I have just visited a group of limb-fitting clinics. They want a left below-elbow prosthetic arm with a hand whose fingers and thumb move under power, controlled by the wearer's own forearm muscles. It is for adults with small hands, who find the usual sizes too big and too heavy. They expect to fit about 300 a year.

**Size and mass**
- Palm no wider than 80 mm, and no more than 185 mm from wrist face to middle fingertip.
- Whole arm, ready to wear, 900 g at most.

**What it must do**
- Take hold of a 100 mm jar.
- Close fully, empty, within 1.2 s.
- Pinch a small object between thumb and two fingers with 35 N, and press a key against the side of the index finger with 25 N.
- Carry 45 kg hung from the hooked fingers, and keep hold if the battery runs flat.
- Run 24 hours on one charge at 7.4 V, with some 500 grips.

**How it is used**
- At home and in the office, among dust and crumbs. It comes off for washing up.
- Hands get knocked on door frames, often from behind. A knock should do no harm, and after a real overload the clinic wants to repair the finger at its own bench the same day.
- The wearer has a sound right hand, puts the arm on with it, and can use it to set the prosthesis.

**What it must fit**
- Every forearm is different and must follow that wearer's limb.
- The clinics swap hands and tools, so the wrist must take the standard 45 mm quick-disconnect coupling with its four-contact coaxial plug.
- They stock one muscle electrode, 27 x 18 x 9.5 mm, and will fit two.

This is a premium product. Function and service come before price. Processes and suppliers are open.

---

**What 45 kg does to a finger**

The hung load sizes the hand. Shared by four fingers, 441 N is 110 N each. A handle lies up to 29 mm from the knuckle axis, so each knuckle must hold 110 N x 29 mm = 3.2 N m, without current.

A plain gear train can't do that. A 10 mm motor gives about 5.3 mN m at the current I allow. Through 6:1 and 32:15 gears that is 68 mN m, so it would be driven backwards or need a brake. I choose a lead screw, M3 x 0.5. Its lead angle is 3.4 degrees, below the friction angle of greased steel on bronze, so it locks itself.

The nut pulls the finger through a link on a 9 mm crank. The lever is 6.5 mm at both ends of travel and 8.8 mm in the middle. The hung load therefore puts at most 110 x 29 / 6.5 = 490 N on a link.

**Fitting five drives into a small palm**

Motors inside the fingers would free the palm. But the motor is 10 mm across and 30 mm long with its planetary stage, and a first segment is 36 mm between pivots (31 mm in the little finger) and narrows to 10.6 mm. No wall would be left.

In the palm, motor and screw in line would reach about 80 mm behind the knuckle. The little finger's knuckle is only 79 mm from the wrist face, and the wrist plate and chassis heel take the first 10 mm. So I fold the drive: the motor lies on top of the screw, with a spur pair behind. At module 0.4, 15 and 32 teeth give 9.4 mm between axes, just enough for the motor's 5 mm radius over a housing that rises 4.2 mm above the screw's axis. The drive now ends 51 mm behind the knuckle.

The force follows from the motor: 5.3 mN m x 6 x 32/15 x 0.85 = 58 mN m at the screw, and at 39% efficiency 280 N at the nut. Without load the nut runs 13.2 mm/s.

A rod crosses each first segment and bends the outer one by 102 degrees while the knuckle turns 90. One motor thus curls a whole finger. The price is force at the tip, because the motor drives both joints.

A thrust ball bearing with a static rating of 1,970 N takes the pull on the screw. The housings are milled from 7075 bar, standing on end, so that bearing seat and nut bore are in line.

**Knocks and overloads**

The link's cross pin rides in 7 mm slots in the first segment. A spring of about 4 N keeps it at one end. A knock from behind folds the finger along the slots, and the spring straightens it again.

For overloads in the other direction the link is the fuse. It is half-hard brass with a neck of 1.6 x 2.2 mm = 3.5 mm2, which yields near 1,090 N and should break at about 1,500 N. That is about 80 N on a straight fingertip. A set screw frees the cross pin and pliers push out the nut's pin, so the clinic changes the link without opening the hand.

Everything else must outlast that link. When it breaks, the coupling rod carries 80 N x 41 mm / 3.5 mm = 940 N. About 60% of this falls on the thinner side of the fork that holds its pin, 1.15 mm wide, on a 2 mm pin: about 250 MPa. Nylon can't bear that, so each outer segment is glass-filled nylon bonded on an anodised 7075 yoke.

Knuckles and first segments are investment cast in A356. At 1,200 of each a year this gives the domed and arched shapes directly, and only bores, threads, slots and mating faces are machined.

The chassis is milled from 7075 plate. The gear wheels sink into wells that leave 0.5 to 0.8 mm of the 3 mm tray, so a 3.2 mm keel with two ribs carries the bending past them.

**A thumb set by the other hand**

The thumb must face the fingers for a jar and lie beside them for a key. A sixth motor could swing it, but there is no room left and the wearer has a free hand. So the swing is manual, 68 degrees between stops, with a ball detent at each end.

The detent alone holds 0.13 N m. Three disc springs squeeze the hub between two bronze plates: 2 x 1,230 N x 0.15 x 4.55 mm adds 1.7 N m. The preload closes through the swing shaft, which screws into the front lug and slides in the rear one, so it doesn't bend the lugs.

Thumb flexion uses the same drive as the fingers, enclosed between two moulded shells. A rubber gaiter and bellows cover palm and thumb root against crumbs, and strip off for service.

**Forearm and supply**

A carbon laminate would be stiffer for its weight, but needs a cast and hand lay-up for each wearer. I print shell and socket in PA12 from the limb's shape, with walls of 2.8 and 3.5 mm, and build in the battery cradle, switch collar and electrode windows. The socket is 65 mm wide inside over the elbow's condyles and 55 mm between two sprung wings above them, which are thinned to between 2.7 and 2 mm. That is meant to hold the arm on, with suction from a valve and sealed electrodes.

The 2,350 mAh pack lies between the socket's end and the wrist. Its supply and the two muscle signals cross the wrist on the coaxial plug's four contacts. Six wires, two for each supply pole and one for each signal, then run through the wrist plate to the board under the back cover. The thumb's leads hang in a loop inside the bellows.

**Assembly**

Each drive is built complete, then its finger. Four M2 screws from the palm side fix each finger with its drive to the chassis. Thumb, wrist plate, board, cover and skin follow in that order, and come off in reverse.

**Against the brief**

- Size: met. The palm is 72 mm wide (limit 80), and the middle fingertip is 165 mm from the wrist face (limit 185).
- Mass: about 830 g by adding up the pieces, which leaves 70 g for the shoulder harness that the 45 kg call for, to be weighed. More than half is in the hand, where the wearer feels it most.
- Jar: met. Fully open, the index and thumb tips are over 160 mm apart, against 100 mm.
- Closing: 12.75 mm / 13.2 mm/s = 0.97 s at 7.4 V and 1.12 s at 6.4 V, both before friction. To be tested against 1.2 s, with the thumb following the fingers; its lag and friction must fit in the 0.08 s left at 6.4 V.
- Pinch: with the knuckle at 35 degrees, 280 N x 8.3 mm over an effective 108 mm gives 21.5 N a finger, so 43 N for two before friction, against a thumb held by its own screw. To be tested against 35 N. A straight finger gives only 15 N.
- Key grip: 280 N x 10.5 mm / 91 mm = 32 N at the worst angle, before friction. To be tested against 25 N.
- 45 kg: missed so far. The links hold it on four fingers. On two they see 980 N, close to yield, and on one the link breaks. Wrist coupling and socket must be pull-tested, as the socket's hold on the limb may give way first: even a perfect vacuum over its 65 mm gives only 336 N. Before release the arm needs a shoulder harness that takes the load past the socket and has passed the pull test with it. Its anchors on the printed shell, its way past the bending elbow, the width of its straps on the shoulder and a buckle for the right hand alone have still to be worked out. The model doesn't have this harness yet.
- Flat battery: met, by the self-locking screws: at 39% efficiency the friction angle is 5.3 degrees, above the lead's 3.4.
- 24 hours: met by calculation. Standby takes 44 mA x 24 h = 1.06 Ah. The remaining 1.29 Ah covers about 1,000 grips at 1.25 mAh (2 A for 2.25 s).
- Knocks and bench repair: provided for on the fingers, to be tested. The thumb's flexion has neither slots nor a brass link; both must be added.
- Dust and crumbs: not shown. Nuts and links are open at the knuckles and need a shield, still to be designed.
- Putting on with one hand: to be tested on wearers, with the harness, which makes it harder.
- Each forearm: one limb is drawn; each wearer's shape must be entered and the fittings' room checked before printing.
- Interfaces: met in size, with the standard coupling and electrodes. Whether the stocked electrodes have the sealing rim that suction needs must be asked.
- Cost: not costed. Moulds for 300 hands a year will weigh on it.

Three more weak spots remain. An object that presses on one first segment hard enough to break the link, with about 500 N, also brings the knuckle's two M2 screws to their limit; M2.5 or a stronger grade has to be worked out. About 17 N sideways on the tip of the fully open thumb, 104 mm from its swing axis, pushes it aside; the clinics must say whether that is enough. And the hand is not waterproof: it comes off for washing up.

design.py (build123d, millimetres) builds the pieces and their assembly, and ends with product, the parts list, where each made piece names the folder of its shop programs. Part 1 of 3:

FILE: design.py
"""Left below-elbow myoelectric prosthesis: forearm, quick-disconnect wrist and a hand with five motors."""
import functools
import math
from bisect import bisect
from itertools import accumulate

from build123d import *


# Arm frame: X from the wrist face to the fingers, Z out of the back of the hand, thumb on the -Y side.
ARM_HEIGHT, ARM_RISE, ARM_YAW, ARM_ROLL = 113.4, 16, 17, 17
ARM = Pos(0, 0, ARM_HEIGHT) * Rot(0, ARM_RISE, 0) * Rot(0, 0, ARM_YAW) * Rot(-ARM_ROLL, 0, 0) * Rot(90, 0, 180)

# ---- Skin. Rows: x, y0, y1, z0, z1, fullness (back, palm), height of the widest line
WRIST_D = 45
WRIST_R = WRIST_D / 2
FOREARM_END = -4.8
FOREARM_ROWS = [(-226, -18, 64, -41, 41, 2), (-195, -22, 60, -41, 41, 2), (-178, -23, 57, -40, 40, 2), (-160, -22, 53, -38, 38, 2),
                (-130, -21, 44, -32, 32, 2), (-112, -19, 38, -28, 28, 2), (-97, -18, 34, -26, 26, 2), (-63, -19, 28, -24, 24, 2), (-40, -21, 24, -23, 23, 2),
                (-24, -WRIST_R, WRIST_R, -WRIST_R, WRIST_R, 2), (FOREARM_END, -WRIST_R, WRIST_R, -WRIST_R, WRIST_R, 2)]
SOCKET_ROWS = [(-240, -13, 59, -35, 35, 2), (-226, -12, 53, -31, 31, 2), (-207, -16, 57, -36, 36, 2),  # the wings close in above condyles and olecranon
               (-197, -16, 56, -36, 36, 2), (-180, -15, 51, -33, 33, 2), (-160, -15, 46, -29, 29, 2),
               (-142, -13, 40, -26, 26, 2), (-113, -10, 34, -22, 22, 2)]
PALM_ROWS = [(0, -WRIST_R, WRIST_R, -WRIST_R, WRIST_R, (2, 2), 0), (8, -26, 25.5, -22, 23, (2.1, 2.5), 0), (18, -32, 30.5, -21, 23, (2.3, 3.8), 0),
             (31, -36, 33, -20, 22, (2.6, 5.2), 0), (46, -36, 34, -19, 21, (2.8, 5.8), 0), (58, -36, 35, -18, 19, (3.1, 6.2), 0),
             (69, -36, 36, -18, 14, (4.2, 6.5), 0), (83, -36, 36, -17, 10, (5.5, 6.5), 0)]
TIP_ROWS = [(-1, -5.5, 5.5, -6.5, 5.5, 2.8), (8, -5.5, 5.5, -6.5, 5.5, 2.8), (15, -5.5, 5.5, -5.5, 5.5, 2.5), (23, -6, 6, -6.5, 5.5, 2.5),
            (29, -5.5, 5.5, -8, 3.5, 2.5), (37, -5.5, 5.5, -10.5, 0, 2.5), (46, -5, 5, -11, -2, 2.3)]
THUMB_ROWS = [(-7, -10, 10, -13, 8, 4), (8, -10.5, 10.5, -18, 7, 3.4), (23, -11, 11, -19, 7, 2.8), (40, -11, 11, -19, 6, 3),
              (51, -10, 10, -18.5, 5, 3), (59, -9.5, 9.5, -16, 2.5, 3.6), (68, -9.5, 9.5, -14, 0, 4)]
THUMB_TIP_ROWS = [(3, -7.5, 7.5, -7.5, 7.5, 3), (11, -8.5, 8.5, -8, 6.5, 2.8), (17, -8, 8, -7, 5.5, 2.6), (27, -7, 7, -6, 4.5, 2.4)]
FOREARM_WALL, SOCKET_WALL, COVER_WALL, GAITER_WALL, BELLOWS_WALL = 2.8, 3.5, 1.6, 1.8, 0.9
BRIM = [(-187, -26), (-189, -10), (-202, 4), (-212, 20), (-212, 40), (-208, 56), (-204, 68)]  # trim line (x, y): elbow crease to olecranon
SOCKET_BRIM = [(-190, -26), (-190, -10), (-195, 2), (-212, 7), (-229, 10), (-236, 21), (-230, 31), (-213, 34), (-199, 35),  # round a wing
               (-194, 38), (-199, 41), (-213, 41), (-226, 42), (-231, 51), (-229, 68)]  # a notch frees it from the tongue behind the elbow
WING_WALLS, BRIM_R = {-240: 2, -226: 2, -207: 2.5, -197: 2.7}, 0.8  # the wall at these rows, thinned from outside

# ---- Forearm fittings
SOCKET_SCREW_AT, SOCKET_SCREW_ANGLES = (-173, 16.5), (45, 135, -45, -135)
SOCKET_BOSS_D, SOCKET_BOSS_R, SOCKET_SEAT_R, SOCKET_HOLE_L = 10, 36.4, 38.4, 5  # 2.5 mm of floor or more is left under each insert's hole
ELECTRODE = (27, 18, 9.5)  # standard myoelectric electrode
ELECTRODE_AT, ELECTRODE_LEAN, ELECTRODE_SOCKET = (-160, 15.5, 24.5), 10, (5, -4.6, 6.4)
GAIN_AT, GAIN_HOLE_D = (-6, 0), 6  # an electrode's gain adjuster, and the opening over it in the shell
LEG_D, LEG_SPAN, LEG_Z = 3, 39, 5.2  # suspension legs
SEAL_Z, SEAL_W, SEAL_T, SEAL_SQUEEZE, WINDOW_PLAY = 1.4, 1.6, 1.2, 0.2, 0.25  # the electrode's sealing rim in its window
VALVE_AT, VALVE_LEAN, VALVE_D, VALVE_L, VALVE_CAP, SPOUT_FROM = (-124, 11, -31), 12, 16, 9, (21, 3), 5.4  # the donning sock is drawn out through the valve's tube
VALVE_SQUEEZE, SPOUT_TO = 0.14, 21
FOREARM_SLANT = 6  # the elbow lies toward the little finger's side
BATTERY, BATTERY_AT, BATTERY_PAD = (56, 34, 19), (-79, 6.2, 1), (6.3, 16, 10)
CRADLE_PLAY, CRADLE_WALL, CRADLE_LIP = 0.3, 2, 3.5
SWITCH, SWITCH_AT, SWITCH_SOCKET = (51.5, 21, 10.5), (-70, 5.3, -24.8), (-20, -3, 11.4)  # switch and charge module
SWITCH_FLANGE, SWITCH_SCREWS = 2, [(side * (SWITCH[0] / 2 + 3.5), 0) for side in (-1, 1)]
RING_D, RING_FROM, RING_TO, RING_RIBS, RING_ROWS, RIB_W = 49, -16.5, -1.8, 32, (-16.5, -10.5), 5
RING_BORE = WRIST_D - 1  # as moulded: it is stretched onto the forearm

# ---- Wrist: quick-disconnect for the 45 mm lamination ring
PLATE_RIM, PLATE_T, PLATE_SPIGOT_D, WIRE_HOLE_D = 1.5, 4, 40.6, 9
PLATE_STEP = [(WRIST_D, -0.5), (WRIST_D - 1, -0.5), (WRIST_D - 1, 0)]  # a groove between the plate's rim and the hand's covers
STUB_D, STUB_END, STUB_SEAT, STUB_PCD, BALL_X = 30, -21, -6, 21, -14
INSERT_D, INSERT_FRONT, INSERT_END, INSERT_THREAD = 38, -3.2, -25.3, 8
LAMINATION_D, LAMINATION_END = 41, -27
COAX_D, COAX_PIN_D, COAX_FRONT, COAX_END = 13, 7, -2.5, -26.5
COAX_SEAT_D, COAX_RIM, COAX_RIM_T = 25, -23.9, 1.4  # the plug goes in from the wrist end, with its leads already on
COAX_KEYS, COAX_PLAY = (28.4, 4), 0.1  # length over the plug's two keys, and their width
COAX_FLANGE_D, COAX_FLATS = 17, 14  # the socket's flange is shut in between stub and wrist plate
CLIP_X, CLIP_GROOVE, CLIP_SLOT = COAX_RIM + COAX_RIM_T, 31.4, 1.3  # groove for a circlip DIN 472 30 x 1.2 before the plug's rim
CLIP_T, CLIP_LUG, CLIP_B, CLIP_HOLE, CLIP_GAP = 1.2, 4.8, 3, 2, 5.5
FUSE_BOARD_D, FUSE_BOARD_T, COAX_TAILS, TAIL_D = 24, 1.6, [(-1.5, 4.6 * k) for k in (1.5, 0.5, -0.5, -1.5)], 1

# ---- Fingers. Finger frame: origin on the knuckle axis, x along the straight finger, z to its back
LONG, SHORT, TIP_SHORTER = 36, 31, 7  # knuckle to middle joint
FINGERS = {"index": (82, -25, -0.5, LONG, 28), "middle": (83, -8.5, 1, LONG, 27),  # x, y, fan angle, first segment, flexion as drawn
           "ring": (82, 8.5, 3, LONG, 35), "little": (79, 25.5, 5, SHORT, 39)}
KNUCKLE_Z, FLEXION = 2, 90
FINGER_W, CHEEK_T, BACK_T, LUG_W = 14, 1.7, 1.3, 10.2  # at the knuckle
MIDDLE_W, MIDDLE_FORK, YOKE_W = 10.6, 7.8, 7.4  # at the middle joint
FORK_W = FINGER_W - 2 * CHEEK_T
# A first segment narrows toward the middle joint. Rows at each sixth of its length, from one before the knuckle on: width, and radius of the back's flanks
FIRST_ROWS = [(FINGER_W, 4.5), (FINGER_W, 4.5), (FINGER_W, 4.7), (13.7, 5.2), (13, 5.4), (12.2, 5), (11.4, 4.3), (MIDDLE_W, 3.6), (10.2, 3.2)]
FORK_END, YOKE_SWEEP = 16, 7.6  # the channel narrows between the spring's cup and the yoke
KNUCKLE_R, MIDDLE_R, BACK_Z, BACK_SLOPE, WEB_FROM, NOSE = 5, 4, 8.2, 3.6, 7.3, (15, 6.8)
PIVOT_D, PIVOT_PLAY, PIVOT_HEAD, HEAD_SEAT_D = 3.5, 0.05, (5, 0.5), 5.2  # the heads lie flush in the cheeks
KNUCKLE_PIVOT_L, MIDDLE_PIVOT_L = (width - 2 * PIVOT_HEAD[1] for width in (FINGER_W, MIDDLE_W))
BUSH_D, BUSH_L, PRESS = 4.5, FORK_W - 0.25, 0.03  # the knuckle's bush stands out to take the cheeks' rub
PIN_D, PIN_TIGHT, PIN_FREE = 2, 1.98, 2.03  # link pins and their reamed holes
CRANK_R, CRANK_ANGLE, LINK_L, LINK_T, EYE_D = 9, -42, 11, 3, 4.2
LINK_WAIST, LINK_NECK, NOTCH_D, LINK_HEAD_W = 2.2, 1.6, 5, 9.4  # head and slider flanges have 0.3 of play in the cast fork
LOCK_W, LOCK_L = 4, 2.5  # the set screw on the drive pin stands on the palm side, clear of the spring's cup
LOCK_Y, LOCK_TOP = (LOCK_W - LINK_HEAD_W) / 2, PIN_D / 2 + LOCK_L
SLOT_L, SLOT_ANGLE, SLOT_START, SLOT_W, LOBE_R = 7, 22, 42, 3.1, 3.6  # the finger yields along this slot when it is knocked
SLIDER_D, SLIDER_L, SLIDER_FLANGE, CROSS_PIN_L = 3, 2, (3.8, 0.45), 14
ROD_ROOT, ROD_END, ROD_T, ROD_W, ROD_EYE_D, ROD_Y = (5.6, 36), (5.1, -56), 1.5, 2.6, 4.8, -1.5  # pins as radius and angle
YOKE_R, PIN_BOSS_R, YOKE_END, YOKE_BACK, YOKE_BELLY = 4, 2.6, 7.5, 3, -4.2  # the outer segment's metal root
YOKE_SLOT = (6, -0.8)  # end and floor of its slot for the rod
TANG, TANG_W, TANG_GAP = [(YOKE_END, -2.6), (23, -1.5), (23, 1.2), (YOKE_END, YOKE_BACK)], 6, 0.1  # bonded into the outer segment
TIP_CORE, THUMB_TIP_CORE = (14, 5.4, 4.8, 1.4), (15, 9, 7.4, 2.6)  # hollows under the pads: end, width, depth at the root and at the end
SEAM_W, SEAM_DEPTH, TIP_CREASE_X, PALM_FACET = 0.5, 0.3, 22, [(0, -4.8), (16, -5.7)]
PAD_GROOVES, THUMB_PAD_GROOVES, PAD_GROOVE_W, PAD_GROOVE_DEPTH = (5.5, 9, 12.5), (3.5, 6.5, 9.5, 12.5), 0.9, 0.5
SPRING_D, SPRING_WIRE, SPRING_Y, SPRING_ANGLE = 3.2, 0.45, 2.6, 26
CUP_D, CUP_BORE, CUP_L, CUP_FLOOR = 4.4, 3.4, 10.6, 0.8
WELL_D, WELL_MOUTH, WELL_FLOOR, WELL_WALL = 4.5, 9.2, 19.8, 0.8  # the spring's well, measured from the drive pin
WELL_OPEN = (16, 17.5)  # in the short segment its block steps back here, for the yoke of the curled tip
SPRING_L = WELL_FLOOR - EYE_D / 2 - CUP_FLOOR
FLUTE_FROM, FLUTE_Y, FLUTE_TURN, FLUTE_R, FLUTE_DEPTH = 10, 2.2, 1.5, 2.5, 0.3
DOME_Z, DOME_R, DOME_BACK, DOME_FRONT, DOME_CROWN = 4.3, 6, -10.5, 7, -1.5
BLOCK_W, BLOCK_FRONT, BLOCK_BACK, GUIDE_FRONT, GUIDE_D = 14.6, -10, -12.5, -8.6, 9.2
SADDLE_W, SADDLE_R, GUSSET_CHAMFER, NECK_R = 10.8, 4.5, 5, 0.8  # a gusset on each side of the motor ties the knuckle's lug to its block
LINK_WAY_W, LINK_WAY_BACK = 3.8, -13  # the guide is slotted on the palm side: the link swings out here when a knock folds the finger
POCKET_W, POCKET_BACK, POCKET_TOP = ROD_T + 0.6, 1.2, 6.2  # this slot in the knuckle places the rod for its pin

# ---- Drive, in the finger frame: motor above, lead screw below, spur pair behind
MODULE, PINION_TEETH, WHEEL_TEETH, GEAR_W, BACKLASH = 0.4, 15, 32, 3, 0.04
SCREW_Z, FOOT_Z, BARREL_TOP = -7, -11.8, -2.8
MOTOR_Z = SCREW_Z + MODULE * (PINION_TEETH + WHEEL_TEETH) / 2
MOTOR_D, MOTOR_L, MOTOR_X, NOSE_D = 10, 30, -43, 7
MOTOR_SHAFT_D, SHAFT_FLAT, BOND_GAP = 2, 0.75, 0.02
HOUSING_BACK, HOUSING_FRONT, BARREL_W = -46, -19, 9.8
EAR_W, EAR_FRONT, SPIGOT_D, SPIGOT_L = 14, -31, 8, 1.5
THRUST_D, THRUST_W, THRUST_X = 8, 3.5, -43.5  # thrust bearing 3 x 8 x 3.5 and its shoulder
THRUST_BALLS, THRUST_BALL_D, THRUST_PCD = 8, 2, 5.5
THRUST_SEAT_D = THRUST_D + 0.2  # its housing washer centres itself on the balls
GEAR_X, WALL_X, SCREW_TIP = -51, -41.2, -19.6
SLEEVE_D, SLEEVE_L, FLANGE_D, FLANGE_T = 4.5, 3, 7.5, 0.75  # flanged plain bearing for a 3 mm shaft
THREAD_X, COLLAR_X, WINDOW = WALL_X - 0.1, WALL_X + FLANGE_T + 0.05, (3.6, 10.8)
SCREW_D, LEAD = 3, 0.5
BORE_D, NUT_D, NUT_BACK, NUT_FRONT, NUT_THREAD, NUT_SLOT = 6.5, 6.45, -20.6, 2.6, 7, 3.3  # the nut is measured from its pin
SPRING_PIN_D, SPRING_PIN_L, STOP_AT, OVERRUN = 1.5, 8, (-22, 2.9), 0.05
MOTOR_PIN_AT = (HOUSING_BACK + MOTOR_X) / 2, MOTOR_Z - NOSE_D / 2
FOOT_SCREW_Y, KNUCKLE_SCREW_X, HOUSING_SCREW_X = 5.2, -14.8, -34.2
KNUCKLE_THREAD, KNUCKLE_DRILLED = 6, 7.3  # the knuckle's screw holes end under its gussets

# ---- Thumb. Swing frame: x along the swing axis, z outward. Thumb frame: origin on the flexion axis
SWING_Y, SWING_Z, OPPOSED, SWING = -18, -26, 186, 68
THUMB_PIVOT, THUMB_OPEN, THUMB_FLEXION, THUMB_DRAWN = (19, 23), 71, 60, 40
THUMB_CRANK, THUMB_ROD_ROOT, THUMB_ROD_END = (12.7, -51), (4.3, -49), (5.5, 108)
THUMB_JOINT, THUMB_SCREW_Z, THUMB_W, THUMB_ROOM = (61, -7), -10.3, 18, 14.6
STRAP_T, STRAP_Y, NEST_PLAY = 1.2, 6.1, 0.2
LUGS_FROM, HUB_FROM, HUB_TO, LUGS_TO, LUG_WALL = 6, 10.7, 26, 32, 2  # faces of the two chassis lugs
SHAFT_D, SHAFT_PITCH, SHAFT_THREAD_L, SHOULDER_D, SHAFT_PLAY = 4, 0.5, 7, 6, 0.04
SHAFT_HEAD, HEAD_GAP, SHAFT_KEY = (7.5, 2.1), 0.9, 3  # the head stands clear of the rear lug
DISC_D, DISC_BORE, DISC_T, DISC_FITTED, DISCS = 10, 4.2, 0.6, 0.7, 3  # 0.85 high when free; they lie nested
SHOULDER_X, FRICTION_T, FRICTION_BORE, HUB_RELIEF = HUB_FROM + 0.4, 1, 4.1, (8, 0.3)
HUB_BACK, HUB_FRONT = SHOULDER_X + DISC_FITTED + (DISCS - 1) * DISC_T + FRICTION_T, HUB_TO - FRICTION_T
WING_FROM, WING_TO, WING_L = 4.5, 7, 4.6  # the hub's two stop pads, measured across from the swing axis, and their length
SCALLOP_R, SCALLOP_DEPTH, SCALLOP_Z = 12, 2.8, 14.5  # the bracket's arm is hollowed where it passes the gaiter's collar
DETENT_X, MAGNET_AT, HALL_AT = 21.5, (22.5, 2), (23.5, SWING_Y - 6.5)
THUMB_EYE_R, THUMB_FORK, THUMB_WAIST = 5.5, 19, (12, -11.5)  # the cheeks are cut back to this waist, where the bellows folds
THUMB_GROOVES = [(29, 12), (33, 14), (37, 13), (41, 11), (45, 6)]  # x, length
# Rows of the thumb's root, in the swing frame: heel x, z, web x, z, half width, shift and lean across
MOUND_ROWS = [(3, -22, 45, -22, 17, -7, 0), (2, -12, 43, -14, 17, -1.5, -8), (2.5, 6.5, 40, -4.5, 15, 0, -20)]
BELLOWS_ROWS = [(3, 17, 41, 5, 13.5, -1, -9), (6, 26.5, 42, 11, 13.5, -0.5, -3), (13, 34.5, 43.5, 14.5, 13.5, 0, 0), (23, 40, 46, 18, 13, 0, 0)]
CUFF_FROM, CUFF_TO, CUFF_GROOVE, CUFF_PROUD, LAP, LAP_WALL = 22, 26, 0.7, 1.4, 3, 1
FOLDS, FOLD_LOW, FOLD_HIGH, FOLD_SIDE = 4, 3.5, 4.6, 162  # the folds are deepest toward the palm, where the swing pulls them out
THUMB_NOTCH_D, TIP_FACET = 6, (7.8, 45, 7)  # facets along the tip's back: distance from its axis, roll, slope
THUMB_SEAM, THUMB_SEAM_HIGH = (6.5, 25), 0.15  # the seam of the thumb's body runs on along the back of its tip, as the mould's parting bead

# ---- Chassis, board and covers
TRAY_TOP = KNUCKLE_Z + FOOT_Z
TRAY_T, HEEL_T, HEEL_W, HEEL_TOP = 3, 6, 23, 11
TRAY_BOTTOM = TRAY_TOP - TRAY_T
STANDOFF_L, BOARD_T, BOARD_Y = 21, 1, -0.9
BOARD_Z = TRAY_TOP + STANDOFF_L
BOARD_HOLES = [(18.5, BOARD_Y - 9.3), (18.5, BOARD_Y + 9.3), (57, BOARD_Y)]
BOARD_EDGE = [(15.5, 12.5), (20, 12.5), (21.5, 19), (52.5, 19), (52.5, 12.4), (55.2, 12.4), (56, 4), (60, 3)]  # one half
BOARD_SOCKETS = {"wrist": (26.7, 0, -90), "index": (48, -15.5, 0), "middle": (51.5, -7.6, 90), "ring": (51.5, 7.6, 90), "little": (48, 15.5, 180),
                 "thumb": (25.3, -13.9, -90), "hall": (25, -14.4, 90), "vibrator": (25, 13, 90)}  # x, y from the board's centre line, turn
COVER_BOSSES = [(56, BOARD_Y - 16), (56, BOARD_Y + 16.2), (14.5, 15)]
GAITER_STUDS = [(57, -25), (54, 23), (21, 21), (43, -1.4)]
RIM_STUDS, RIM_STUD_FOOT, KEY_HOLE_D = [(5.6, -21), (5.6, 20.6), (19, -28.6), (18, 26.6)], 2.5, 4.6
KEEL_Z, KEEL_FRONT, KEEL_RIB = -16, 38, (-48, -18, 4.6)  # a rib under the middle and the ring finger's drive: from, to, width
GUARD, GUARD_TOP = (-54, -45, 7.4, 8.6), -0.5  # walls outside the two outer gear wheels, in the finger frame
PLINTH_GAP, PLINTH_SIDES = 6.2, (SWING_Y - 9.2, -8.2)  # the thumb's lugs stand on a plinth: its face from the swing axis, and its sides
PLINTH_Z, PLINTH_THREAD = SWING_Z + PLINTH_GAP, 4
STUD_D, STUD_NECK, VIBRATOR_AT, TAG_AT = 3, 1.2, (23, 0), (13.2, 3.6)
GAITER_END, BAND_FROM, BAND_PITCH, BAND_W, BAND_DEPTH, BAND_R, BAND_Y = 70, 35, 6, 3, 0.5, 170, -25
BAND_ENDS = [(10, 18), (8.5, 18.5), (-5, 19), (-5, 19.5), (-5, 19.5), (-5, 20)]  # the palm's six grip bands, as angles on their arcs
KEY_RING_D = 8
DROP_AT, DROP_SLOPE, DROP_R, DROP_TAIL = (51, 0, 18.2), 5.5, 9, (-27, 2.8)  # the program button and its recess
DROP_FLARE, CREASE_R = 45, 9
CREASE = [(16, 12, -0.2), (28, 15.5, 0.3), (42, 18, 0.45), (56, 18.5, 0.4), (68, 17, -0.2)]  # a soft crease on each side of the recess: x, y, depth

DRAFT, SHUT_DRAFT = 0.7, 3  # of moulded walls, and of those at which the mould's halves shut

UP, DOWN = (Align.CENTER, Align.CENTER, Align.MIN), (Align.CENTER, Align.CENTER, Align.MAX)
ALONG_X, ALONG_Y = Rot(0, 90, 0), Rot(-90, 0, 0)  # turn a piece's z onto x or y


# ------------------------------------------------------------------ sculpted bodies

def section(x, y0, y1, z0, z1, n, mid, side=0):
    """The outline across X at x: y0 to y1 wide at height mid, z0 to z1 high. n: 2 an ellipse, 6 nearly square; (above, below) if they differ."""
    y, half, edges = (y0 + y1) / 2, (y1 - y0) / 2, []
    for high, power in zip((z1 - mid, z0 - mid), n if isinstance(n, tuple) else (n, n)):
        turns = [k * math.pi / 400 for k in range(401)]
        rise = [abs(math.sin(t)) ** (2 / power) if 0 < k < 400 else 0 for k, t in enumerate(turns)]
        fine = [Vector(x, y + half * math.copysign(abs(math.cos(t)) ** (2 / power), math.cos(t)), mid + high * r) for t, r in zip(turns, rise)]
        run = [0, *accumulate((b - a).length for a, b in zip(fine, fine[1:]))]
        spots = [(bisect(run, s := run[-1] * k / 12) - 1, s) for k in range(1, 12)]
        points = [fine[0], *(fine[i] + (fine[i + 1] - fine[i]) * ((s - run[i]) / (run[i + 1] - run[i])) for i, s in spots), fine[-1]]
        ways = [Vector(0, 0, sign * high).normalized() * (run[-1] / 12) for sign in (1, -1)]
        edges.append(Edge.make_spline(points, ways, parameters=list(range(13)), scale=False))
    return Wire([edges[side < 0], Edge.make_line((x, y0, mid), (x, y1, mid))] if side else edges)


def dome(row, depth):
    """Rows that round the end of a body off over depth."""
    x, y0, y1, z0, z1, n, mid = row
    y = (y0 + y1) / 2
    return [(x - depth * (1 - math.sqrt(1 - f * f)), y + (y0 - y) * f, y + (y1 - y) * f, mid + (z0 - mid) * f, mid + (z1 - mid) * f, n, mid)
            for f in (1, 0.99, 0.97, 0.93, 0.87, 0.8, 0.7, 0.6, 0.5, 0.4, 0.3, 0.2, 0.12)]


def even(rows, count=22):
    """Rows at even steps, on curves that pass through the given ones and never overshoot them."""
    flat = [(*r[:5], *(r[5] if isinstance(r[5], tuple) else (r[5], r[5])), r[6]) for r in rows]
    steps = [math.hypot(b[0] - a[0], max(abs(v - u) for u, v in zip(a[1:5], b[1:5]))) for a, b in zip(flat, flat[1:])]
    rates = [[(v - u) / h for u, v in zip(a, b)] for a, b, h in zip(flat, flat[1:], steps)]
    slopes = [rates[0], *([2 * p * q / (p + q) if p * q > 0 else 0 for p, q in zip(a, b)] for a, b in zip(rates, rates[1:])), rates[-1]]
    out = []
    for i in range(count):
        s, k = i * sum(steps) / (count - 1), 0
        while k < len(steps) - 1 and s > steps[k]:
            s, k = s - steps[k], k + 1
        t, h = s / steps[k], steps[k]
        r = [(1 + 2 * t) * (1 - t) ** 2 * a + t * (1 - t) ** 2 * h * p + t * t * (3 - 2 * t) * b + t * t * (t - 1) * h * q
             for a, b, p, q in zip(flat[k], flat[k + 1], slopes[k], slopes[k + 1])]
        out.append((*r[:5], (r[5], r[6]), r[7]))
    return out


def body(rows, wall=0.0, round_end=0, side=0):
    """A smooth solid along X through rows. With wall: the room inside it. side: 1 or -1 for what lies above or below the widest line."""
    rows = [(*r[:6], r[6] if len(r) > 6 else (r[3] + r[4]) / 2) for r in rows]
    if wall:
        near = [(rows[max(k - 1, 0)], rows[min(k + 1, len(rows) - 1)]) for k in range(len(rows))]
        rows = [(r[0], *(r[i] + wall * math.hypot(1, (b[i] - a[i]) / (b[0] - a[0])) * (1 if i % 2 else -1) for i in range(1, 5)), r[5], r[6] - side)
                for r, (a, b) in zip(rows, near)]
        rows = [(rows[0][0] - 1, *rows[0][1:]), *rows[1:-1], (rows[-1][0] + (-wall if round_end else 1), *rows[-1][1:])]
    if round_end:
        rows = rows[:-1] + dome(rows[-1], round_end - wall)
    return Solid.make_loft([section(*r, side) for r in even(rows)])


# ------------------------------------------------------------------ features and linkages

def polar(r, angle, origin=(0, 0)):
    return origin[0] + r * math.cos(math.radians(angle)), origin[1] + r * math.sin(math.radians(angle))


def heading(a, b):
    return math.degrees(math.atan2(b[1] - a[1], b[0] - a[0]))


def span(x0, x1, y0, y1, z0, z1):
    return Solid.make_box(x1 - x0, y1 - y0, z1 - z0, Plane((x0, y0, z0)))


def rod_x(d, x0, x1, y=0, z=0):
    return Solid.make_cylinder(d / 2, x1 - x0, Plane((x0, y, z), z_dir=(1, 0, 0)))


def rod_y(d, centre, y0=-20, y1=20):
    return Solid.make_cylinder(d / 2, y1 - y0, Plane((centre[0], y0, centre[1]), z_dir=(0, 1, 0)))


def rod_z(d, z0, z1, centre=(0, 0)):
    return Solid.make_cylinder(d / 2, z1 - z0, Plane((*centre, z0)))


def turned(*profile):
    """A solid of revolution about Z from (diameter, z) corners."""
    return Solid.revolve(Face(Wire.make_polygon([(d / 2, 0, z) for d, z in profile])), 360, Axis.Z)


def lever(a, ra, b, rb):
    """The face of two circles joined by their tangents."""
    way, spread = heading(a, b), math.degrees(math.acos((ra - rb) / math.dist(a, b)))
    p, q, r, s = polar(ra, way + spread, a), polar(ra, way - spread, a), polar(rb, way - spread, b), polar(rb, way + spread, b)
    return Face(Wire([Edge.make_three_point_arc(p, polar(ra, way + 180, a), q), Edge.make_line(q, r),
                      Edge.make_three_point_arc(r, polar(rb, way, b), s), Edge.make_line(s, p)]))


def hexagon(flats, z0, z1):
    return Solid.extrude(Face(Wire.make_polygon([(*polar(flats / math.sqrt(3), 60 * k), z0) for k in range(6)])), (0, 0, z1 - z0))


def lying(a, b=None, y=0):
    """The place at a (x, z) whose x points to b."""
    return Pos(a[0], y, a[1]) * Rot(0, -heading(a, b) if b else 0, 0)


def rocker_angle(root, length, joint, radius, hand):
    """Direction from joint to the pin that a rod of this length from root holds."""
    d = math.dist(root, joint)
    return heading(joint, root) + hand * math.degrees(math.acos((d * d + radius * radius - length * length) / (2 * d * radius)))


def nut_pin(crank):
    """Where the nut's pin stands when the link reaches this crank pin."""
    return crank[0] - math.sqrt(LINK_L ** 2 - (crank[1] - SCREW_Z) ** 2), SCREW_Z


def rod_length(first):
    return math.dist(polar(*ROD_ROOT), polar(*ROD_END, (first, 0)))


CRANK = polar(CRANK_R, CRANK_ANGLE)
SLOT_END = polar(SLOT_L, SLOT_ANGLE, CRANK)
SPRING_PLACE = lying(CRANK, polar(1, SPRING_ANGLE, CRANK), SPRING_Y) * ALONG_X
STROKE = [nut_pin(polar(CRANK_R, CRANK_ANGLE - turn))[0] for turn in (FLEXION, 0)]
STRAP_L = math.dist(polar(THUMB_ROD_ROOT[0], THUMB_ROD_ROOT[1] - THUMB_OPEN), polar(*THUMB_ROD_END, THUMB_JOINT))
KNUCKLES = {name: Pos(x, y, KNUCKLE_Z) * Rot(0, 0, fan) for name, (x, y, fan, _, _) in FINGERS.items()}
FOOT_SCREWS = [tuple((k * Pos(x, y, 0)).position)[:2] for k in KNUCKLES.values() for x in (KNUCKLE_SCREW_X, HOUSING_SCREW_X) for y in (-FOOT_SCREW_Y, FOOT_SCREW_Y)]
STUB_SCREWS = [polar(STUB_PCD / 2, 45 + 90 * k) for k in range(4)]
SWING_FRAME = Pos(0, SWING_Y, SWING_Z) * Rot(OPPOSED, 0, 0)
THUMB_ON_BRACKET = lying(THUMB_PIVOT) * Rot(0, -THUMB_DRAWN, 0)
THUMB_DRIVE = Pos(0, 0, THUMB_SCREW_Z - SCREW_Z) * Rot(0, 0, 180)
DROP = Pos(*DROP_AT) * Rot(0, DROP_SLOPE, 0)
BATTERY_PLACE = Pos(*BATTERY_AT) * Rot(0, 0, -FOREARM_SLANT)
SWITCH_PLACE = Pos(*SWITCH_AT) * Rot(0, 0, -FOREARM_SLANT) * Rot(0, -3, 0)
VALVE_PLACE = Pos(*VALVE_AT) * Rot(0, -VALVE_LEAN, 0)
ELECTRODE_PLACES = [Pos(*ELECTRODE_AT[:2], 0) * Rot(0, 0, -FOREARM_SLANT) * Rot(turn, 0, 0) * Pos(0, 0, ELECTRODE_AT[2]) * Rot(0, ELECTRODE_LEAN, 0) for turn in (0, 180)]
SOCKET_SCREW_PLACES = [Pos(*SOCKET_SCREW_AT, 0) * Rot(0, 0, -FOREARM_SLANT) * Rot(turn, 0, 0) for turn in SOCKET_SCREW_ANGLES]


# ------------------------------------------------------------------ forearm

LAMINATION_GROOVES = (-22, -17)  # in ring and shell: the resin that fills them locks the two


def brim_cut(brim):
    with BuildPart() as cut:
        with BuildSketch():
            with BuildLine():
                trim = Spline(*brim)
                Polyline(trim @ 1, (-250, brim[-1][1]), (-250, brim[0][1]), trim @ 0)
            make_face()
        extrude(amount=50, both=True)
    return cut.part


def make_forearm_shell():
    length, wide, high = (size + 2 * CRADLE_PLAY for size in BATTERY)
    with BuildPart() as room:
        add(body(FOREARM_ROWS, FOREARM_WALL))
        with Locations(BATTERY_PLACE):  # the battery slides into this cradle from the elbow end, up to its lips
            add(span(10 - length / 2, BATTERY[0] / 2 + CRADLE_WALL, -35, 35, -high / 2 - CRADLE_WALL, high / 2 + CRADLE_WALL), mode=Mode.SUBTRACT)
            Box(length + 10, wide - 2 * CRADLE_LIP, high + 2 * CRADLE_WALL)
        for x, flare in ((BATTERY[0] / 2, 0), (15 - length / 2, 0), (9 - length / 2, 2.4)):
            with BuildSketch(Plane(BATTERY_PLACE * Plane.YZ.offset(x).location)):
                RectangleRounded(wide + flare, high + flare, 3)
        loft(ruled=True)
    with BuildPart() as shell:
        add(body(FOREARM_ROWS))
        add([room.part, brim_cut(BRIM)], mode=Mode.SUBTRACT)
        add(rod_x(LAMINATION_D + 0.2, LAMINATION_END - 0.2, 0), mode=Mode.SUBTRACT)
        add([rod_x(LAMINATION_D + 1, x, x + 2) for x in LAMINATION_GROOVES], mode=Mode.SUBTRACT)
        with BuildSketch(Plane(SWITCH_PLACE)):  # collar round the switch module
            SlotOverall(SWITCH[0] + 14, SWITCH[1] + 4)
        extrude(amount=7)
        with BuildSketch(Plane(SWITCH_PLACE)):
            SlotOverall(SWITCH[0] + 0.4, SWITCH[1] + 0.4)
        extrude(amount=10, both=True, mode=Mode.SUBTRACT)
        add([SWITCH_PLACE * rod_z(3, -2, 5.5, place) for place in SWITCH_SCREWS], mode=Mode.SUBTRACT)
        add([place * rod_z(GAIN_HOLE_D, 0, 20, GAIN_AT) for place in ELECTRODE_PLACES], mode=Mode.SUBTRACT)
        with Locations(VALVE_PLACE):
            add(rod_z(VALVE_CAP[0] + 1, 0, 2.6))
            add(rod_z(VALVE_D + 0.6, -2, 8), mode=Mode.SUBTRACT)
        with BuildSketch(*[Plane(place).offset(SOCKET_BOSS_R) for place in SOCKET_SCREW_PLACES]):  # flats on which the socket's bosses slide in
            with Locations((-SOCKET_BOSS_D / 2, 0)):
                SlotCenterToCenter(SOCKET_BOSS_D, SOCKET_BOSS_D + 1)
        extrude(amount=-FOREARM_WALL, mode=Mode.SUBTRACT)
        with Locations(*SOCKET_SCREW_PLACES):
            add(rod_z(SOCKET_BOSS_D, SOCKET_BOSS_R, SOCKET_SEAT_R + 0.2))
            add(turned((0, 30), (4.5, 30), (4.5, SOCKET_SEAT_R), (8.4, SOCKET_SEAT_R), (8.4, 45), (0, 45)), mode=Mode.SUBTRACT)
    return shell.part


def electrode_outline(grow):
    with BuildSketch() as outline:
        RectangleRounded(ELECTRODE[0] + 2 * grow, ELECTRODE[1] + 2 * grow, 4 + grow)
    return outline.sketch


def make_inner_socket():
    # It hangs on the elbow: 65 mm inside over the condyles, 55 mm between the wings above them. Valve and electrode seals add suction in the closed cup below.
    # Each wing is a free leaf of 7 N/mm with a flared tip: 35 N opens it by the whole 5 mm, at about 30 MPa, and half of that does where the flesh gives.
    thinned = [SOCKET_WALL - WING_WALLS.get(row[0], SOCKET_WALL) for row in SOCKET_ROWS]
    with BuildPart() as socket:
        add(body([(x, y0 + t, y1 - t, z0 + t, z1 - t, n) for (x, y0, y1, z0, z1, n), t in zip(SOCKET_ROWS, thinned)], round_end=16))
        with Locations(*SOCKET_SCREW_PLACES):
            add(rod_z(SOCKET_BOSS_D, 26, SOCKET_BOSS_R))
        with Locations(*ELECTRODE_PLACES):  # saddles for the legs
            add(span(-LEG_SPAN / 2, LEG_SPAN / 2, -3, 3, 1, LEG_Z + 1.7))
        for place in ELECTRODE_PLACES:  # collars for the seals
            extrude(place * electrode_outline(2), amount=SEAL_Z + SEAL_W + 0.5)
        add(VALVE_PLACE * rod_z(VALVE_D + 4, SPOUT_FROM, SPOUT_TO))
        add([body(SOCKET_ROWS, SOCKET_WALL, round_end=16), brim_cut(SOCKET_BRIM)], mode=Mode.SUBTRACT)
        fillet(socket.faces().filter_by(GeomType.EXTRUSION).edges(), BRIM_R)
        add(VALVE_PLACE * rod_z(VALVE_D, 0, SPOUT_TO), mode=Mode.SUBTRACT)
        with Locations(*SOCKET_SCREW_PLACES):
            add(rod_z(5, SOCKET_BOSS_R - SOCKET_HOLE_L, 40), mode=Mode.SUBTRACT)
        for place in ELECTRODE_PLACES:
            extrude(place * Pos(0, 0, -5) * electrode_outline(WINDOW_PLAY), amount=16, mode=Mode.SUBTRACT)
        with Locations(*ELECTRODE_PLACES):
            add(rod_x(LEG_D + 0.05, -LEG_SPAN / 2 - 1, LEG_SPAN / 2 + 1, z=LEG_Z), mode=Mode.SUBTRACT)
            add(span(-LEG_SPAN / 2 - 1, LEG_SPAN / 2 + 1, -1.2, 1.2, LEG_Z, LEG_Z + 4), mode=Mode.SUBTRACT)
    return socket.part


def make_socket_valve():
    (cap, high), seal = VALVE_CAP, SPOUT_FROM + 1
    with BuildPart() as valve:  # its tube leads through the shell into the socket's spout, and seals there
        add(turned((0, -high), (cap - 2, -high), (cap, 1 - high), (cap, 0), (VALVE_D - 0.2, 0), (VALVE_D - 0.2, seal - 0.3), (VALVE_D + VALVE_SQUEEZE, seal),
                   (VALVE_D + VALVE_SQUEEZE, VALVE_L - 0.6), (VALVE_D - 0.8, VALVE_L), (VALVE_D - 2, VALVE_L), (VALVE_D - 2, 0), (0, 0)))
        add(turned((9, -high), (11, -high), (11, 0.6 - high), (9, 0.6 - high)), mode=Mode.SUBTRACT)  # round the release button
    return valve.part


def make_lamination_ring():
    with BuildPart() as ring:
        add(turned((INSERT_D - 4, LAMINATION_END), (LAMINATION_D - 1, LAMINATION_END), (LAMINATION_D, LAMINATION_END + 0.5), (LAMINATION_D, FOREARM_END),
                   (WRIST_D - 0.6, FOREARM_END), (WRIST_D - 0.6, INSERT_FRONT), (INSERT_D, INSERT_FRONT), (INSERT_D, INSERT_FRONT - INSERT_THREAD - 2),
                   (INSERT_D - 1, INSERT_FRONT - INSERT_THREAD - 2), (INSERT_D - 1, INSERT_END), (INSERT_D - 4, INSERT_END)))
        for z in LAMINATION_GROOVES:
            add(turned((LAMINATION_D - 1.2, z), (50, z), (50, z + 2), (LAMINATION_D - 1.2, z + 2)), mode=Mode.SUBTRACT)
    return ring.part


RING_INSIDE = [(WRIST_D - 0.2, RING_TO), (WRIST_D - 0.2, FOREARM_END), (RING_BORE, FOREARM_END - 1)]  # clear of the lamination ring


def make_ribbed_ring():
    with BuildPart() as ring:
        add(turned((RING_BORE, RING_FROM), (RING_D - 2, RING_FROM), (RING_D - 2, RING_TO - 2.6), (RING_D, RING_TO - 2.2), (RING_D, RING_TO - 0.6),
                   (RING_D - 1.2, RING_TO), *RING_INSIDE))
        for z in RING_ROWS:
            with BuildSketch(Plane.XY.offset(z)):
                with PolarLocations(RING_D / 2 - 1, RING_RIBS):
                    RectangleRounded(2, 3.4, 0.7)
            extrude(amount=RIB_W)
    return ring.part


def make_battery():
    with BuildPart() as pack:
        Box(*BATTERY)
        fillet(pack.edges().filter_by(Axis.X), 3)
    return pack.part


def make_battery_pad():
    with BuildPart() as pad:  # 9 mm of foam, drawn as the socket's end squeezes it
        Box(*BATTERY_PAD, align=(Align.MAX, Align.CENTER, Align.CENTER))
    return pad.part


def make_switch_module():
    with BuildPart() as module:
        with BuildSketch():
            SlotOverall(*SWITCH[:2])
        extrude(amount=SWITCH[2] - 1)
        with BuildSketch():
            SlotOverall(SWITCH[0] + 14, SWITCH[1] + 3)
        extrude(amount=-SWITCH_FLANGE)
        chamfer(module.edges().group_by(Axis.Z)[0], 0.6)
        with Locations(*[(x, y, -SWITCH_FLANGE) for x, y in SWITCH_SCREWS]):
            add(turned((0, 0), (4.5, 0), (2.2, 1.15), (2.2, SWITCH_FLANGE), (0, SWITCH_FLANGE)), mode=Mode.SUBTRACT)
        with Locations(SWITCH_SOCKET):  # for the battery's Nano-Fit plug
            add(span(0, 8, -4.6, 4.6, -4, 3.4))
            add(span(-8, 6, -3.3, 3.3, -1.8, 1.8), mode=Mode.SUBTRACT)
        with Locations((12, 0, -SWITCH_FLANGE)):  # power key
            add(turned((0, 0), (13, 0), (11, -1.2), (0, -1.2)))
        with Locations((-13, 0, -SWITCH_FLANGE)):  # charge socket for a 3.5 x 1.35 barrel plug
            add(rod_z(8, -0.6, 0))
            add(turned((1.3, -1), (3.9, -1), (3.9, 8), (1.3, 8)), mode=Mode.SUBTRACT)
    return module.part


def make_electrode_seal():
    with BuildPart() as seal:
        with BuildSketch(Plane.XY.offset(SEAL_Z)):
            add(electrode_outline(WINDOW_PLAY + SEAL_SQUEEZE))
            add(electrode_outline(WINDOW_PLAY + SEAL_SQUEEZE - SEAL_T), mode=Mode.SUBTRACT)
        extrude(amount=SEAL_W)
    return seal.part


def make_electrode():
    with BuildPart() as electrode:
        extrude(electrode_outline(0), amount=ELECTRODE[2] - 1)
        fillet(electrode.edges().group_by(Axis.Z)[-1], 1.5)
        with BuildSketch():  # three skin contacts
            SlotOverall(13, 3.6, rotation=90)
            with GridLocations(19, 0, 2, 1):
                SlotOverall(8, 4, rotation=90)
        extrude(amount=-1)
        add(make_electrode_seal(), mode=Mode.SUBTRACT)
        add(rod_x(LEG_D, -LEG_SPAN / 2, LEG_SPAN / 2, z=LEG_Z))
        add(rod_z(4, ELECTRODE[2] - 1.6, ELECTRODE[2], GAIN_AT), mode=Mode.SUBTRACT)  # gain adjuster
        with Locations(ELECTRODE_SOCKET):  # cable socket, and the trough in which its plug lies
            add([span(-2.5, 0, -2.1, 2.1, -1.5, 1.5), span(0, 12, -2.6, 2.6, -1.5, 3)], mode=Mode.SUBTRACT)
    return electrode.part


# ------------------------------------------------------------------ wrist

def make_coupling_insert():
    with BuildPart() as insert:
        add(turned((COAX_SEAT_D, INSERT_END), (INSERT_D - 2.2, INSERT_END), (INSERT_D - 1.1, INSERT_END + 0.6), (INSERT_D - 1.1, INSERT_FRONT - INSERT_THREAD),
                   (INSERT_D, INSERT_FRONT - INSERT_THREAD), (INSERT_D, INSERT_FRONT), (STUB_D + 1.5, INSERT_FRONT), (STUB_D + 0.1, INSERT_FRONT - 0.7),
                   (STUB_D + 0.1, BALL_X + 1.5), (STUB_D + 1.8, BALL_X + 0.65), (STUB_D + 1.8, BALL_X - 0.65), (STUB_D + 0.1, BALL_X - 1.5),
                   (STUB_D + 0.1, CLIP_X + CLIP_SLOT), (CLIP_GROOVE, CLIP_X + CLIP_SLOT), (CLIP_GROOVE, CLIP_X), (STUB_D, CLIP_X), (STUB_D, COAX_RIM),
                   (COAX_SEAT_D, COAX_RIM)))
        with BuildSketch(Plane.XY.offset(INSERT_END)):  # notches for the plug's keys
            Rectangle(*(size + COAX_PLAY for size in COAX_KEYS))
        extrude(amount=COAX_RIM - INSERT_END, mode=Mode.SUBTRACT)
        with BuildSketch(Plane.XY.offset(STUB_END + 2)):  # index teeth
            with PolarLocations(STUB_D / 2, 24):
                Rectangle(2, 2)
        extrude(amount=2.5, mode=Mode.SUBTRACT)
    return insert.part


def coaxial_flange(play):
    with BuildSketch(Plane.XY.offset(COAX_FRONT)) as outline:
        Circle((COAX_FLANGE_D - play) / 2)
        Rectangle(COAX_FLATS - play, COAX_FLANGE_D, mode=Mode.INTERSECT)
    return outline.sketch


def make_coupling_stub():
    with BuildPart() as stub:
        add(turned((COAX_D, STUB_END), (STUB_D - 1.4, STUB_END), (STUB_D, STUB_END + 0.7), (STUB_D, INSERT_FRONT + 0.1), (INSERT_D - 2, INSERT_FRONT + 0.1),
                   (INSERT_D - 2, 1 - PLATE_RIM), (COAX_D, 1 - PLATE_RIM)))
        extrude(coaxial_flange(0), amount=-COAX_FRONT, mode=Mode.SUBTRACT)
        with Locations((0, 0, BALL_X)), PolarLocations(STUB_D / 2 - 0.7, 12):  # locking balls
            Sphere(1.5, rotation=(0, 90, 0))
        with Locations(*STUB_SCREWS):
            add(turned((0, -25), (5.8, -25), (5.8, STUB_SEAT), (3.4, STUB_SEAT), (3.4, 1), (0, 1)), mode=Mode.SUBTRACT)
    return stub.part


def make_coaxial_plug():
    # Its rim lies between the insert's shoulder and the circlip, and two keys keep it from turning with the hand
    seat, rim, boss = COAX_SEAT_D - COAX_PLAY, STUB_D - COAX_PLAY, COAX_D + 2
    with BuildPart() as plug:
        add(turned((0, COAX_END), (seat - 0.8, COAX_END), (seat, INSERT_END), (seat, COAX_RIM), (rim, COAX_RIM), (rim, CLIP_X), (boss, CLIP_X), (boss, STUB_END - 0.2),
                   (COAX_PIN_D, STUB_END - 0.2), (COAX_PIN_D, -6.5), (COAX_PIN_D - 2, -5.5), (0, -5.5)))
        with BuildSketch(Plane.XY.offset(INSERT_END)):
            Rectangle(*COAX_KEYS)
        extrude(amount=COAX_RIM - INSERT_END)
        add(rod_z(FUSE_BOARD_D - 2, COAX_END, COAX_END + 2.5), mode=Mode.SUBTRACT)  # room for the fuse board's solder joints
        for z in range(-18, -7, 3):  # insulators between the four bands
            add(turned((COAX_PIN_D - 0.6, z), (9, z), (9, z + 0.6), (COAX_PIN_D - 0.6, z + 0.6)), mode=Mode.SUBTRACT)
        add([rod_z(TAIL_D, COAX_END - FUSE_BOARD_T - 0.8, COAX_RIM, place) for place in COAX_TAILS])  # one solder tail a band
    return plug.part


def make_plug_circlip():
    outer = CLIP_GROOVE / 2
    reach, aside = outer - CLIP_LUG + CLIP_HOLE, CLIP_GAP / 2 + CLIP_HOLE
    turn = math.degrees(math.asin(aside / reach))
    with BuildPart() as ring:
        with BuildSketch() as flat:
            Circle(outer + CLIP_B)
            with Locations((0, -0.2 * CLIP_B)):
                Circle(outer - 0.8 * CLIP_B, mode=Mode.SUBTRACT)
            with Locations(Rot(0, 0, turn) * Pos(-CLIP_GAP / 4, -outer)):
                Rectangle(2 * CLIP_HOLE + CLIP_GAP / 2, 2 * CLIP_LUG)
            mirror(about=Plane.YZ)
            Circle(outer, mode=Mode.INTERSECT)
            Rectangle(CLIP_GAP, 2 * outer, align=(Align.CENTER, Align.MAX), mode=Mode.SUBTRACT)
            fillet(flat.vertices(), 0.2 * CLIP_B)
            with Locations(*[polar(reach, side * turn - 90) for side in (-1, 1)]):  # for the pliers
                Circle(CLIP_HOLE / 2, mode=Mode.SUBTRACT)
        extrude(amount=CLIP_T)
    return ring.part


def make_fuse_board():
    with BuildPart() as board:
        with BuildSketch():
            Circle(FUSE_BOARD_D / 2)
            with Locations(*COAX_TAILS):
                Circle(TAIL_D / 2 + 0.1, mode=Mode.SUBTRACT)
        extrude(amount=FUSE_BOARD_T)
    return board.part

def make_coaxial_socket():
    # It goes into the stub from the hand's side: the flange takes the pull and the push of the plug, its flats the drag of the bands
    with BuildPart() as socket:
        add(rod_z(COAX_D - COAX_PLAY, STUB_END, COAX_FRONT))
        extrude(coaxial_flange(COAX_PLAY), amount=1 - PLATE_RIM - COAX_FRONT)
        add([rod_z(COAX_PIN_D + 0.06, STUB_END, -5), rod_z(WIRE_HOLE_D + 0.4, COAX_FRONT, 0)], mode=Mode.SUBTRACT)
        chamfer(socket.edges().group_by(Axis.Z)[0], 0.4)
    return socket.part


def make_wire_grommet():
    with BuildPart() as bush:
        add(turned((WIRE_HOLE_D - 1, COAX_FRONT + 0.5), (WIRE_HOLE_D - 0.4, COAX_FRONT + 0.5), (WIRE_HOLE_D + 0.04, 1 - PLATE_RIM), (WIRE_HOLE_D + 0.04, PLATE_T - 0.5),
                   (WIRE_HOLE_D + 1, PLATE_T), (WIRE_HOLE_D - 0.4, PLATE_T), (WIRE_HOLE_D - 1, PLATE_T - 0.6)))
    return bush.part


def make_wrist_plate():
    with BuildPart() as plate:
        add(turned((WIRE_HOLE_D, 1 - PLATE_RIM), (INSERT_D - 1.9, 1 - PLATE_RIM), (INSERT_D - 1.9, -PLATE_RIM), (WRIST_D - 0.8, -PLATE_RIM), (WRIST_D, 0.4 - PLATE_RIM),
                   *PLATE_STEP, (PLATE_SPIGOT_D, 0), (PLATE_SPIGOT_D, 1.5), (PLATE_SPIGOT_D - 1, 2), (STUB_D - 2, 2), (STUB_D - 2, PLATE_T),
                   (WIRE_HOLE_D + 1, PLATE_T), (WIRE_HOLE_D, PLATE_T - 0.5)))
        with Locations(*STUB_SCREWS):
            Hole(1.7)
    return plate.part


# ------------------------------------------------------------------ palm

TRAY_FRONT = [tuple((k * Pos(BLOCK_FRONT - 1, y, 0)).position)[:2] for k, y in zip(KNUCKLES.values(), (-7.9, 7.9, 7.9, 7.9))]
GUARDS = [(KNUCKLES["index"], -1), (KNUCKLES["little"], 1)]
GUARD_EDGES = [[tuple((k * Pos(x, side * GUARD[3], 0)).position)[:2] for x in GUARD[:2]] for k, side in GUARDS]
PLINTH_EDGE = [(LUGS_FROM, SWING_Y - LUG_W / 2), (13, SWING_Y - WING_TO - 0.3), (21, PLINTH_SIDES[0])]
PLINTH_OUTLINE = [(HUB_TO, PLINTH_SIDES[1]), (LUGS_FROM, PLINTH_SIDES[1]), *PLINTH_EDGE, (HUB_TO, PLINTH_SIDES[0]), (LUGS_TO, SWING_Y - LUG_W / 2),
                  (LUGS_TO, SWING_Y + LUG_W / 2)]
TRAY_OUTLINE = [(PLATE_T, -HEEL_W / 2), (LUGS_FROM - 0.6, SWING_Y - LUG_W / 2 - 0.5), *PLINTH_EDGE[1:], *GUARD_EDGES[0], *TRAY_FRONT,
                *GUARD_EDGES[1][::-1], (11, 17), (PLATE_T, HEEL_W / 2)]
KEEL_OUTLINE = [(PLATE_T, 1), (HUB_TO, 1), *PLINTH_OUTLINE[:-1], (KEEL_FRONT, SWING_Y), (KEEL_FRONT, 15), (HUB_TO - 3, 15), (17, HEEL_W / 2),
                (PLATE_T, HEEL_W / 2)]
WHEEL_WELL, WELL_DEPTHS = (4.2, 11), (2.2, 2.5, 2.5, 2.2)  # every well has a floor, which keeps the palm's rubber off the teeth
WHEEL_WELLS = [Pos(x, y) * Rot(0, 0, fan) * Pos(GEAR_X + GEAR_W / 2, 0) for x, y, fan, _, _ in FINGERS.values()]
LEAD_WAY_AT, LEAD_WAY = (13.5, -4), (4.5, 8)  # the thumb's plug passes here


def make_chassis():
    with BuildPart() as chassis:
        with BuildSketch(Plane.XY.offset(TRAY_BOTTOM)):
            Polygon(*TRAY_OUTLINE, align=None)
            with Locations(LEAD_WAY_AT):
                RectangleRounded(*LEAD_WAY, 1.6, mode=Mode.SUBTRACT)
        extrude(amount=TRAY_T)
        with BuildSketch(Plane.XY.offset(KEEL_Z)) as keel:  # the keel carries the fingers' bending past the wheel wells to the heel
            Polygon(*KEEL_OUTLINE, align=None)
            with Locations(*[Pos(x, y) * Rot(0, 0, fan) * Pos(KEEL_RIB[0], 0) for x, y, fan, _, _ in (FINGERS["middle"], FINGERS["ring"])]):
                Rectangle(KEEL_RIB[1] - KEEL_RIB[0], KEEL_RIB[2], align=(Align.MIN, Align.CENTER))
            fillet([v for v in keel.vertices() if HUB_TO - 1 < v.X < KEEL_FRONT + 1 and abs(v.Y) < 13], 3.1)
        extrude(amount=TRAY_BOTTOM - KEEL_Z)
        with BuildSketch(Plane.XY.offset(PLINTH_Z)):
            Polygon(*PLINTH_OUTLINE, align=None)
        extrude(amount=KEEL_Z - PLINTH_Z)
        for place, depth in zip(WHEEL_WELLS, WELL_DEPTHS):
            with BuildSketch(Plane(place).offset(TRAY_TOP)):
                RectangleRounded(*WHEEL_WELL, 1.6)
            extrude(amount=-depth, mode=Mode.SUBTRACT)
        add([k * span(*GUARD[:2], *sorted(side * y for y in GUARD[2:]), FOOT_Z, GUARD_TOP - KNUCKLE_Z) for k, side in GUARDS])
        add(span(PLATE_T, PLATE_T + HEEL_T, -HEEL_W / 2, HEEL_W / 2, TRAY_BOTTOM, HEEL_TOP))
        add(span(0, 20, -4, 4, -WIRE_HOLE_D / 2, 20), mode=Mode.SUBTRACT)
        for x0, x1, bore in ((LUGS_FROM, HUB_FROM, SHOULDER_D), (HUB_TO, LUGS_TO, SHAFT_D)):  # thumb lugs
            add(span(x0, x1, SWING_Y - LUG_W / 2, SWING_Y + LUG_W / 2, SWING_Z - bore / 2 - LUG_WALL, PLINTH_Z))
        add([rod_x(SHOULDER_D, 0, HUB_FROM, SWING_Y, SWING_Z), rod_x(SHAFT_D, HUB_TO, LUGS_TO, SWING_Y, SWING_Z)], mode=Mode.SUBTRACT)
        add([rod_x(3, 0, PLATE_T + HEEL_T, y, z) for y, z in STUB_SCREWS], mode=Mode.SUBTRACT)
        for d, places in ((5, [(DETENT_X, SWING_Y)]), (2, BOARD_HOLES[1:]), (STUD_D, GAITER_STUDS + [HALL_AT])):
            add([rod_z(d, PLINTH_Z, 0, place) for place in places], mode=Mode.SUBTRACT)
        with Locations((*BOARD_HOLES[0], TRAY_TOP)):  # blind, in the plinth
            add(turned((0, 0), (2, 0), (2, -PLINTH_THREAD), (1.6, -PLINTH_THREAD), (1.6, -PLINTH_THREAD - 1), (0, -PLINTH_THREAD - 1.3)), mode=Mode.SUBTRACT)
        with Locations(*[(x, y, TRAY_BOTTOM) for x, y in FOOT_SCREWS + COVER_BOSSES]):
            add(turned((0, 0), (4.5, 0), (2.2, 1.15), (2.2, TRAY_T), (0, TRAY_T)), mode=Mode.SUBTRACT)
        add([rod_z(5, TRAY_BOTTOM + STUD_NECK, TRAY_TOP, place) for place in GAITER_STUDS], mode=Mode.SUBTRACT)
    return chassis.part


def drop_outline(grow):
    return lever((0, 0), DROP_R + grow, (DROP_TAIL[0], 0), DROP_TAIL[1] + grow)


def crease(skin, side):
    rings = []
    for x, y, depth in CREASE:
        point, normal = skin.find_intersection_points(Axis((x, side * y, 50), (0, 0, -1)))[0]
        rings.append(Wire.make_circle(CREASE_R, Plane(point + Vector(0, normal.Y, normal.Z).normalized() * (CREASE_R - depth), (0, 0, 1), (1, 0, 0))))
    return Solid.make_loft(rings)


def cover_post(foot, d):
    return turned((0, foot), (d, foot), (d + 0.7, foot + 35), (0, foot + 35))


@functools.cache
def cover_outside():
    skin = body(PALM_ROWS, side=1)
    with BuildPart() as outside:
        add(skin)
        add([crease(skin, -1), crease(skin, 1), Rot(0, DRAFT, 0) * span(-5, 0, -30, 30, -1, 30)], mode=Mode.SUBTRACT)
        with BuildSketch(Plane(DROP)):
            add(drop_outline(0.4))
        extrude(amount=6, taper=-DROP_FLARE, mode=Mode.SUBTRACT)
        add(rod_z(9, DROP_AT[2] - 3, 30, DROP_AT[:2]), mode=Mode.SUBTRACT)
        for name, (x, y, fan, _, _) in FINGERS.items():  # scallops round the knuckles
            with BuildSketch(Plane(Pos(x, y, -1) * Rot(0, 0, fan) * Pos(DOME_CROWN, 0))):
                Ellipse(DOME_CROWN - DOME_BACK + 0.5, DOME_R + 0.5)
                Rectangle(20, 18, align=(Align.MIN, Align.CENTER))
            extrude(amount=25, mode=Mode.SUBTRACT)
            if name in ("index", "little"):
                with Locations(Pos(x, y) * Rot(0, 0, fan) * Pos(DOME_CROWN - 7, math.copysign(10, y)) * Rot(0, -DRAFT, 0)):
                    Box(20, 20, 50, align=(Align.MIN, Align.CENTER, Align.CENTER), mode=Mode.SUBTRACT)
    return outside.part


@functools.cache
def cover_room():
    """All that the mould's core fills, from below the feet of the posts up."""
    with BuildPart() as room:
        add(body(PALM_ROWS, COVER_WALL, side=1))
        add(span(-20, 100, -50, 50, -25, 0))
        with BuildSketch(Plane(DROP).offset(-1.3)):  # floor of the recess
            add(drop_outline(1.2))
        extrude(amount=6, taper=-DROP_FLARE, mode=Mode.SUBTRACT)
        with Locations(*COVER_BOSSES):  # hollow posts, with the inserts in their feet
            add(cover_post(TRAY_TOP, 5.2), mode=Mode.SUBTRACT)
            add(turned((0, TRAY_TOP), (3, TRAY_TOP), (2.5, 14.5), (0, 14.5)))
        with Locations(*RIM_STUDS):  # sockets for the studs on the gaiter's rim, which strip off their core pins
            add(cover_post(0, 5.8), mode=Mode.SUBTRACT)
            add(turned((0, 0), (STUD_D, 0), (STUD_D, STUD_NECK), (STUD_D + 0.5, STUD_NECK + 0.4), (STUD_D + 0.5, 2.8), (2, 6), (0, 6)))
    return room.part


def make_back_cover():
    with BuildPart() as cover:
        add(cover_outside())
        add([rod_z(7, TRAY_TOP, 0, place) for place in COVER_BOSSES])
        add(cover_room(), mode=Mode.SUBTRACT)
    return cover.part


KEY_TOP = BOARD_Z + BOARD_T + 2  # top of the program switch on the board


def make_program_button():
    with BuildPart() as button:
        with BuildSketch():
            add(drop_outline(0))
        extrude(amount=1)
        for grow, z, lean in ((0, 1, 0), (-0.9, 2.7, -2.2), (-2.6, 4, -4.4)):
            with BuildSketch(Plane(Pos(0, 0, z) * Rot(0, lean, 0))):
                add(lever((0, 0), DROP_R + 1.8 * grow, (DROP_TAIL[0], 0), DROP_TAIL[1] + 0.8 * grow))
        loft()
        add(turned((3, 0), (11, 0), (8, 2.2), (3, 2.2)), mode=Mode.SUBTRACT)  # membrane round the stem
        add(turned((0, 0), (3, 0), (2.6, KEY_TOP + 0.3 - DROP_AT[2]), (0, KEY_TOP + 0.3 - DROP_AT[2])))
    return button.part


def root_section(hx, hz, wx, wz, half, shift, lean, grow):
    heel, web = (hx, hz), (wx, wz)
    place = Pos((hx + wx) / 2, shift, (hz + wz) / 2) * Rot(lean, 0, 0) * Rot(0, 90 - heading(web, heel), 0)
    wide, long = half + grow, math.dist(heel, web) / 2 + grow
    return place * section(0, -wide, wide, -long, long, THUMB_ROWS[2][5], 0)


def quarters(wire):
    return Wire([edge.trim(*part) for edge in wire.edges() for part in ((0, 0.5), (0.5, 1))])


def quartered(wires):
    """A loft through outlines of four edges each, which cannot twist."""
    return Solid.make_loft([quarters(wire) for wire in wires])
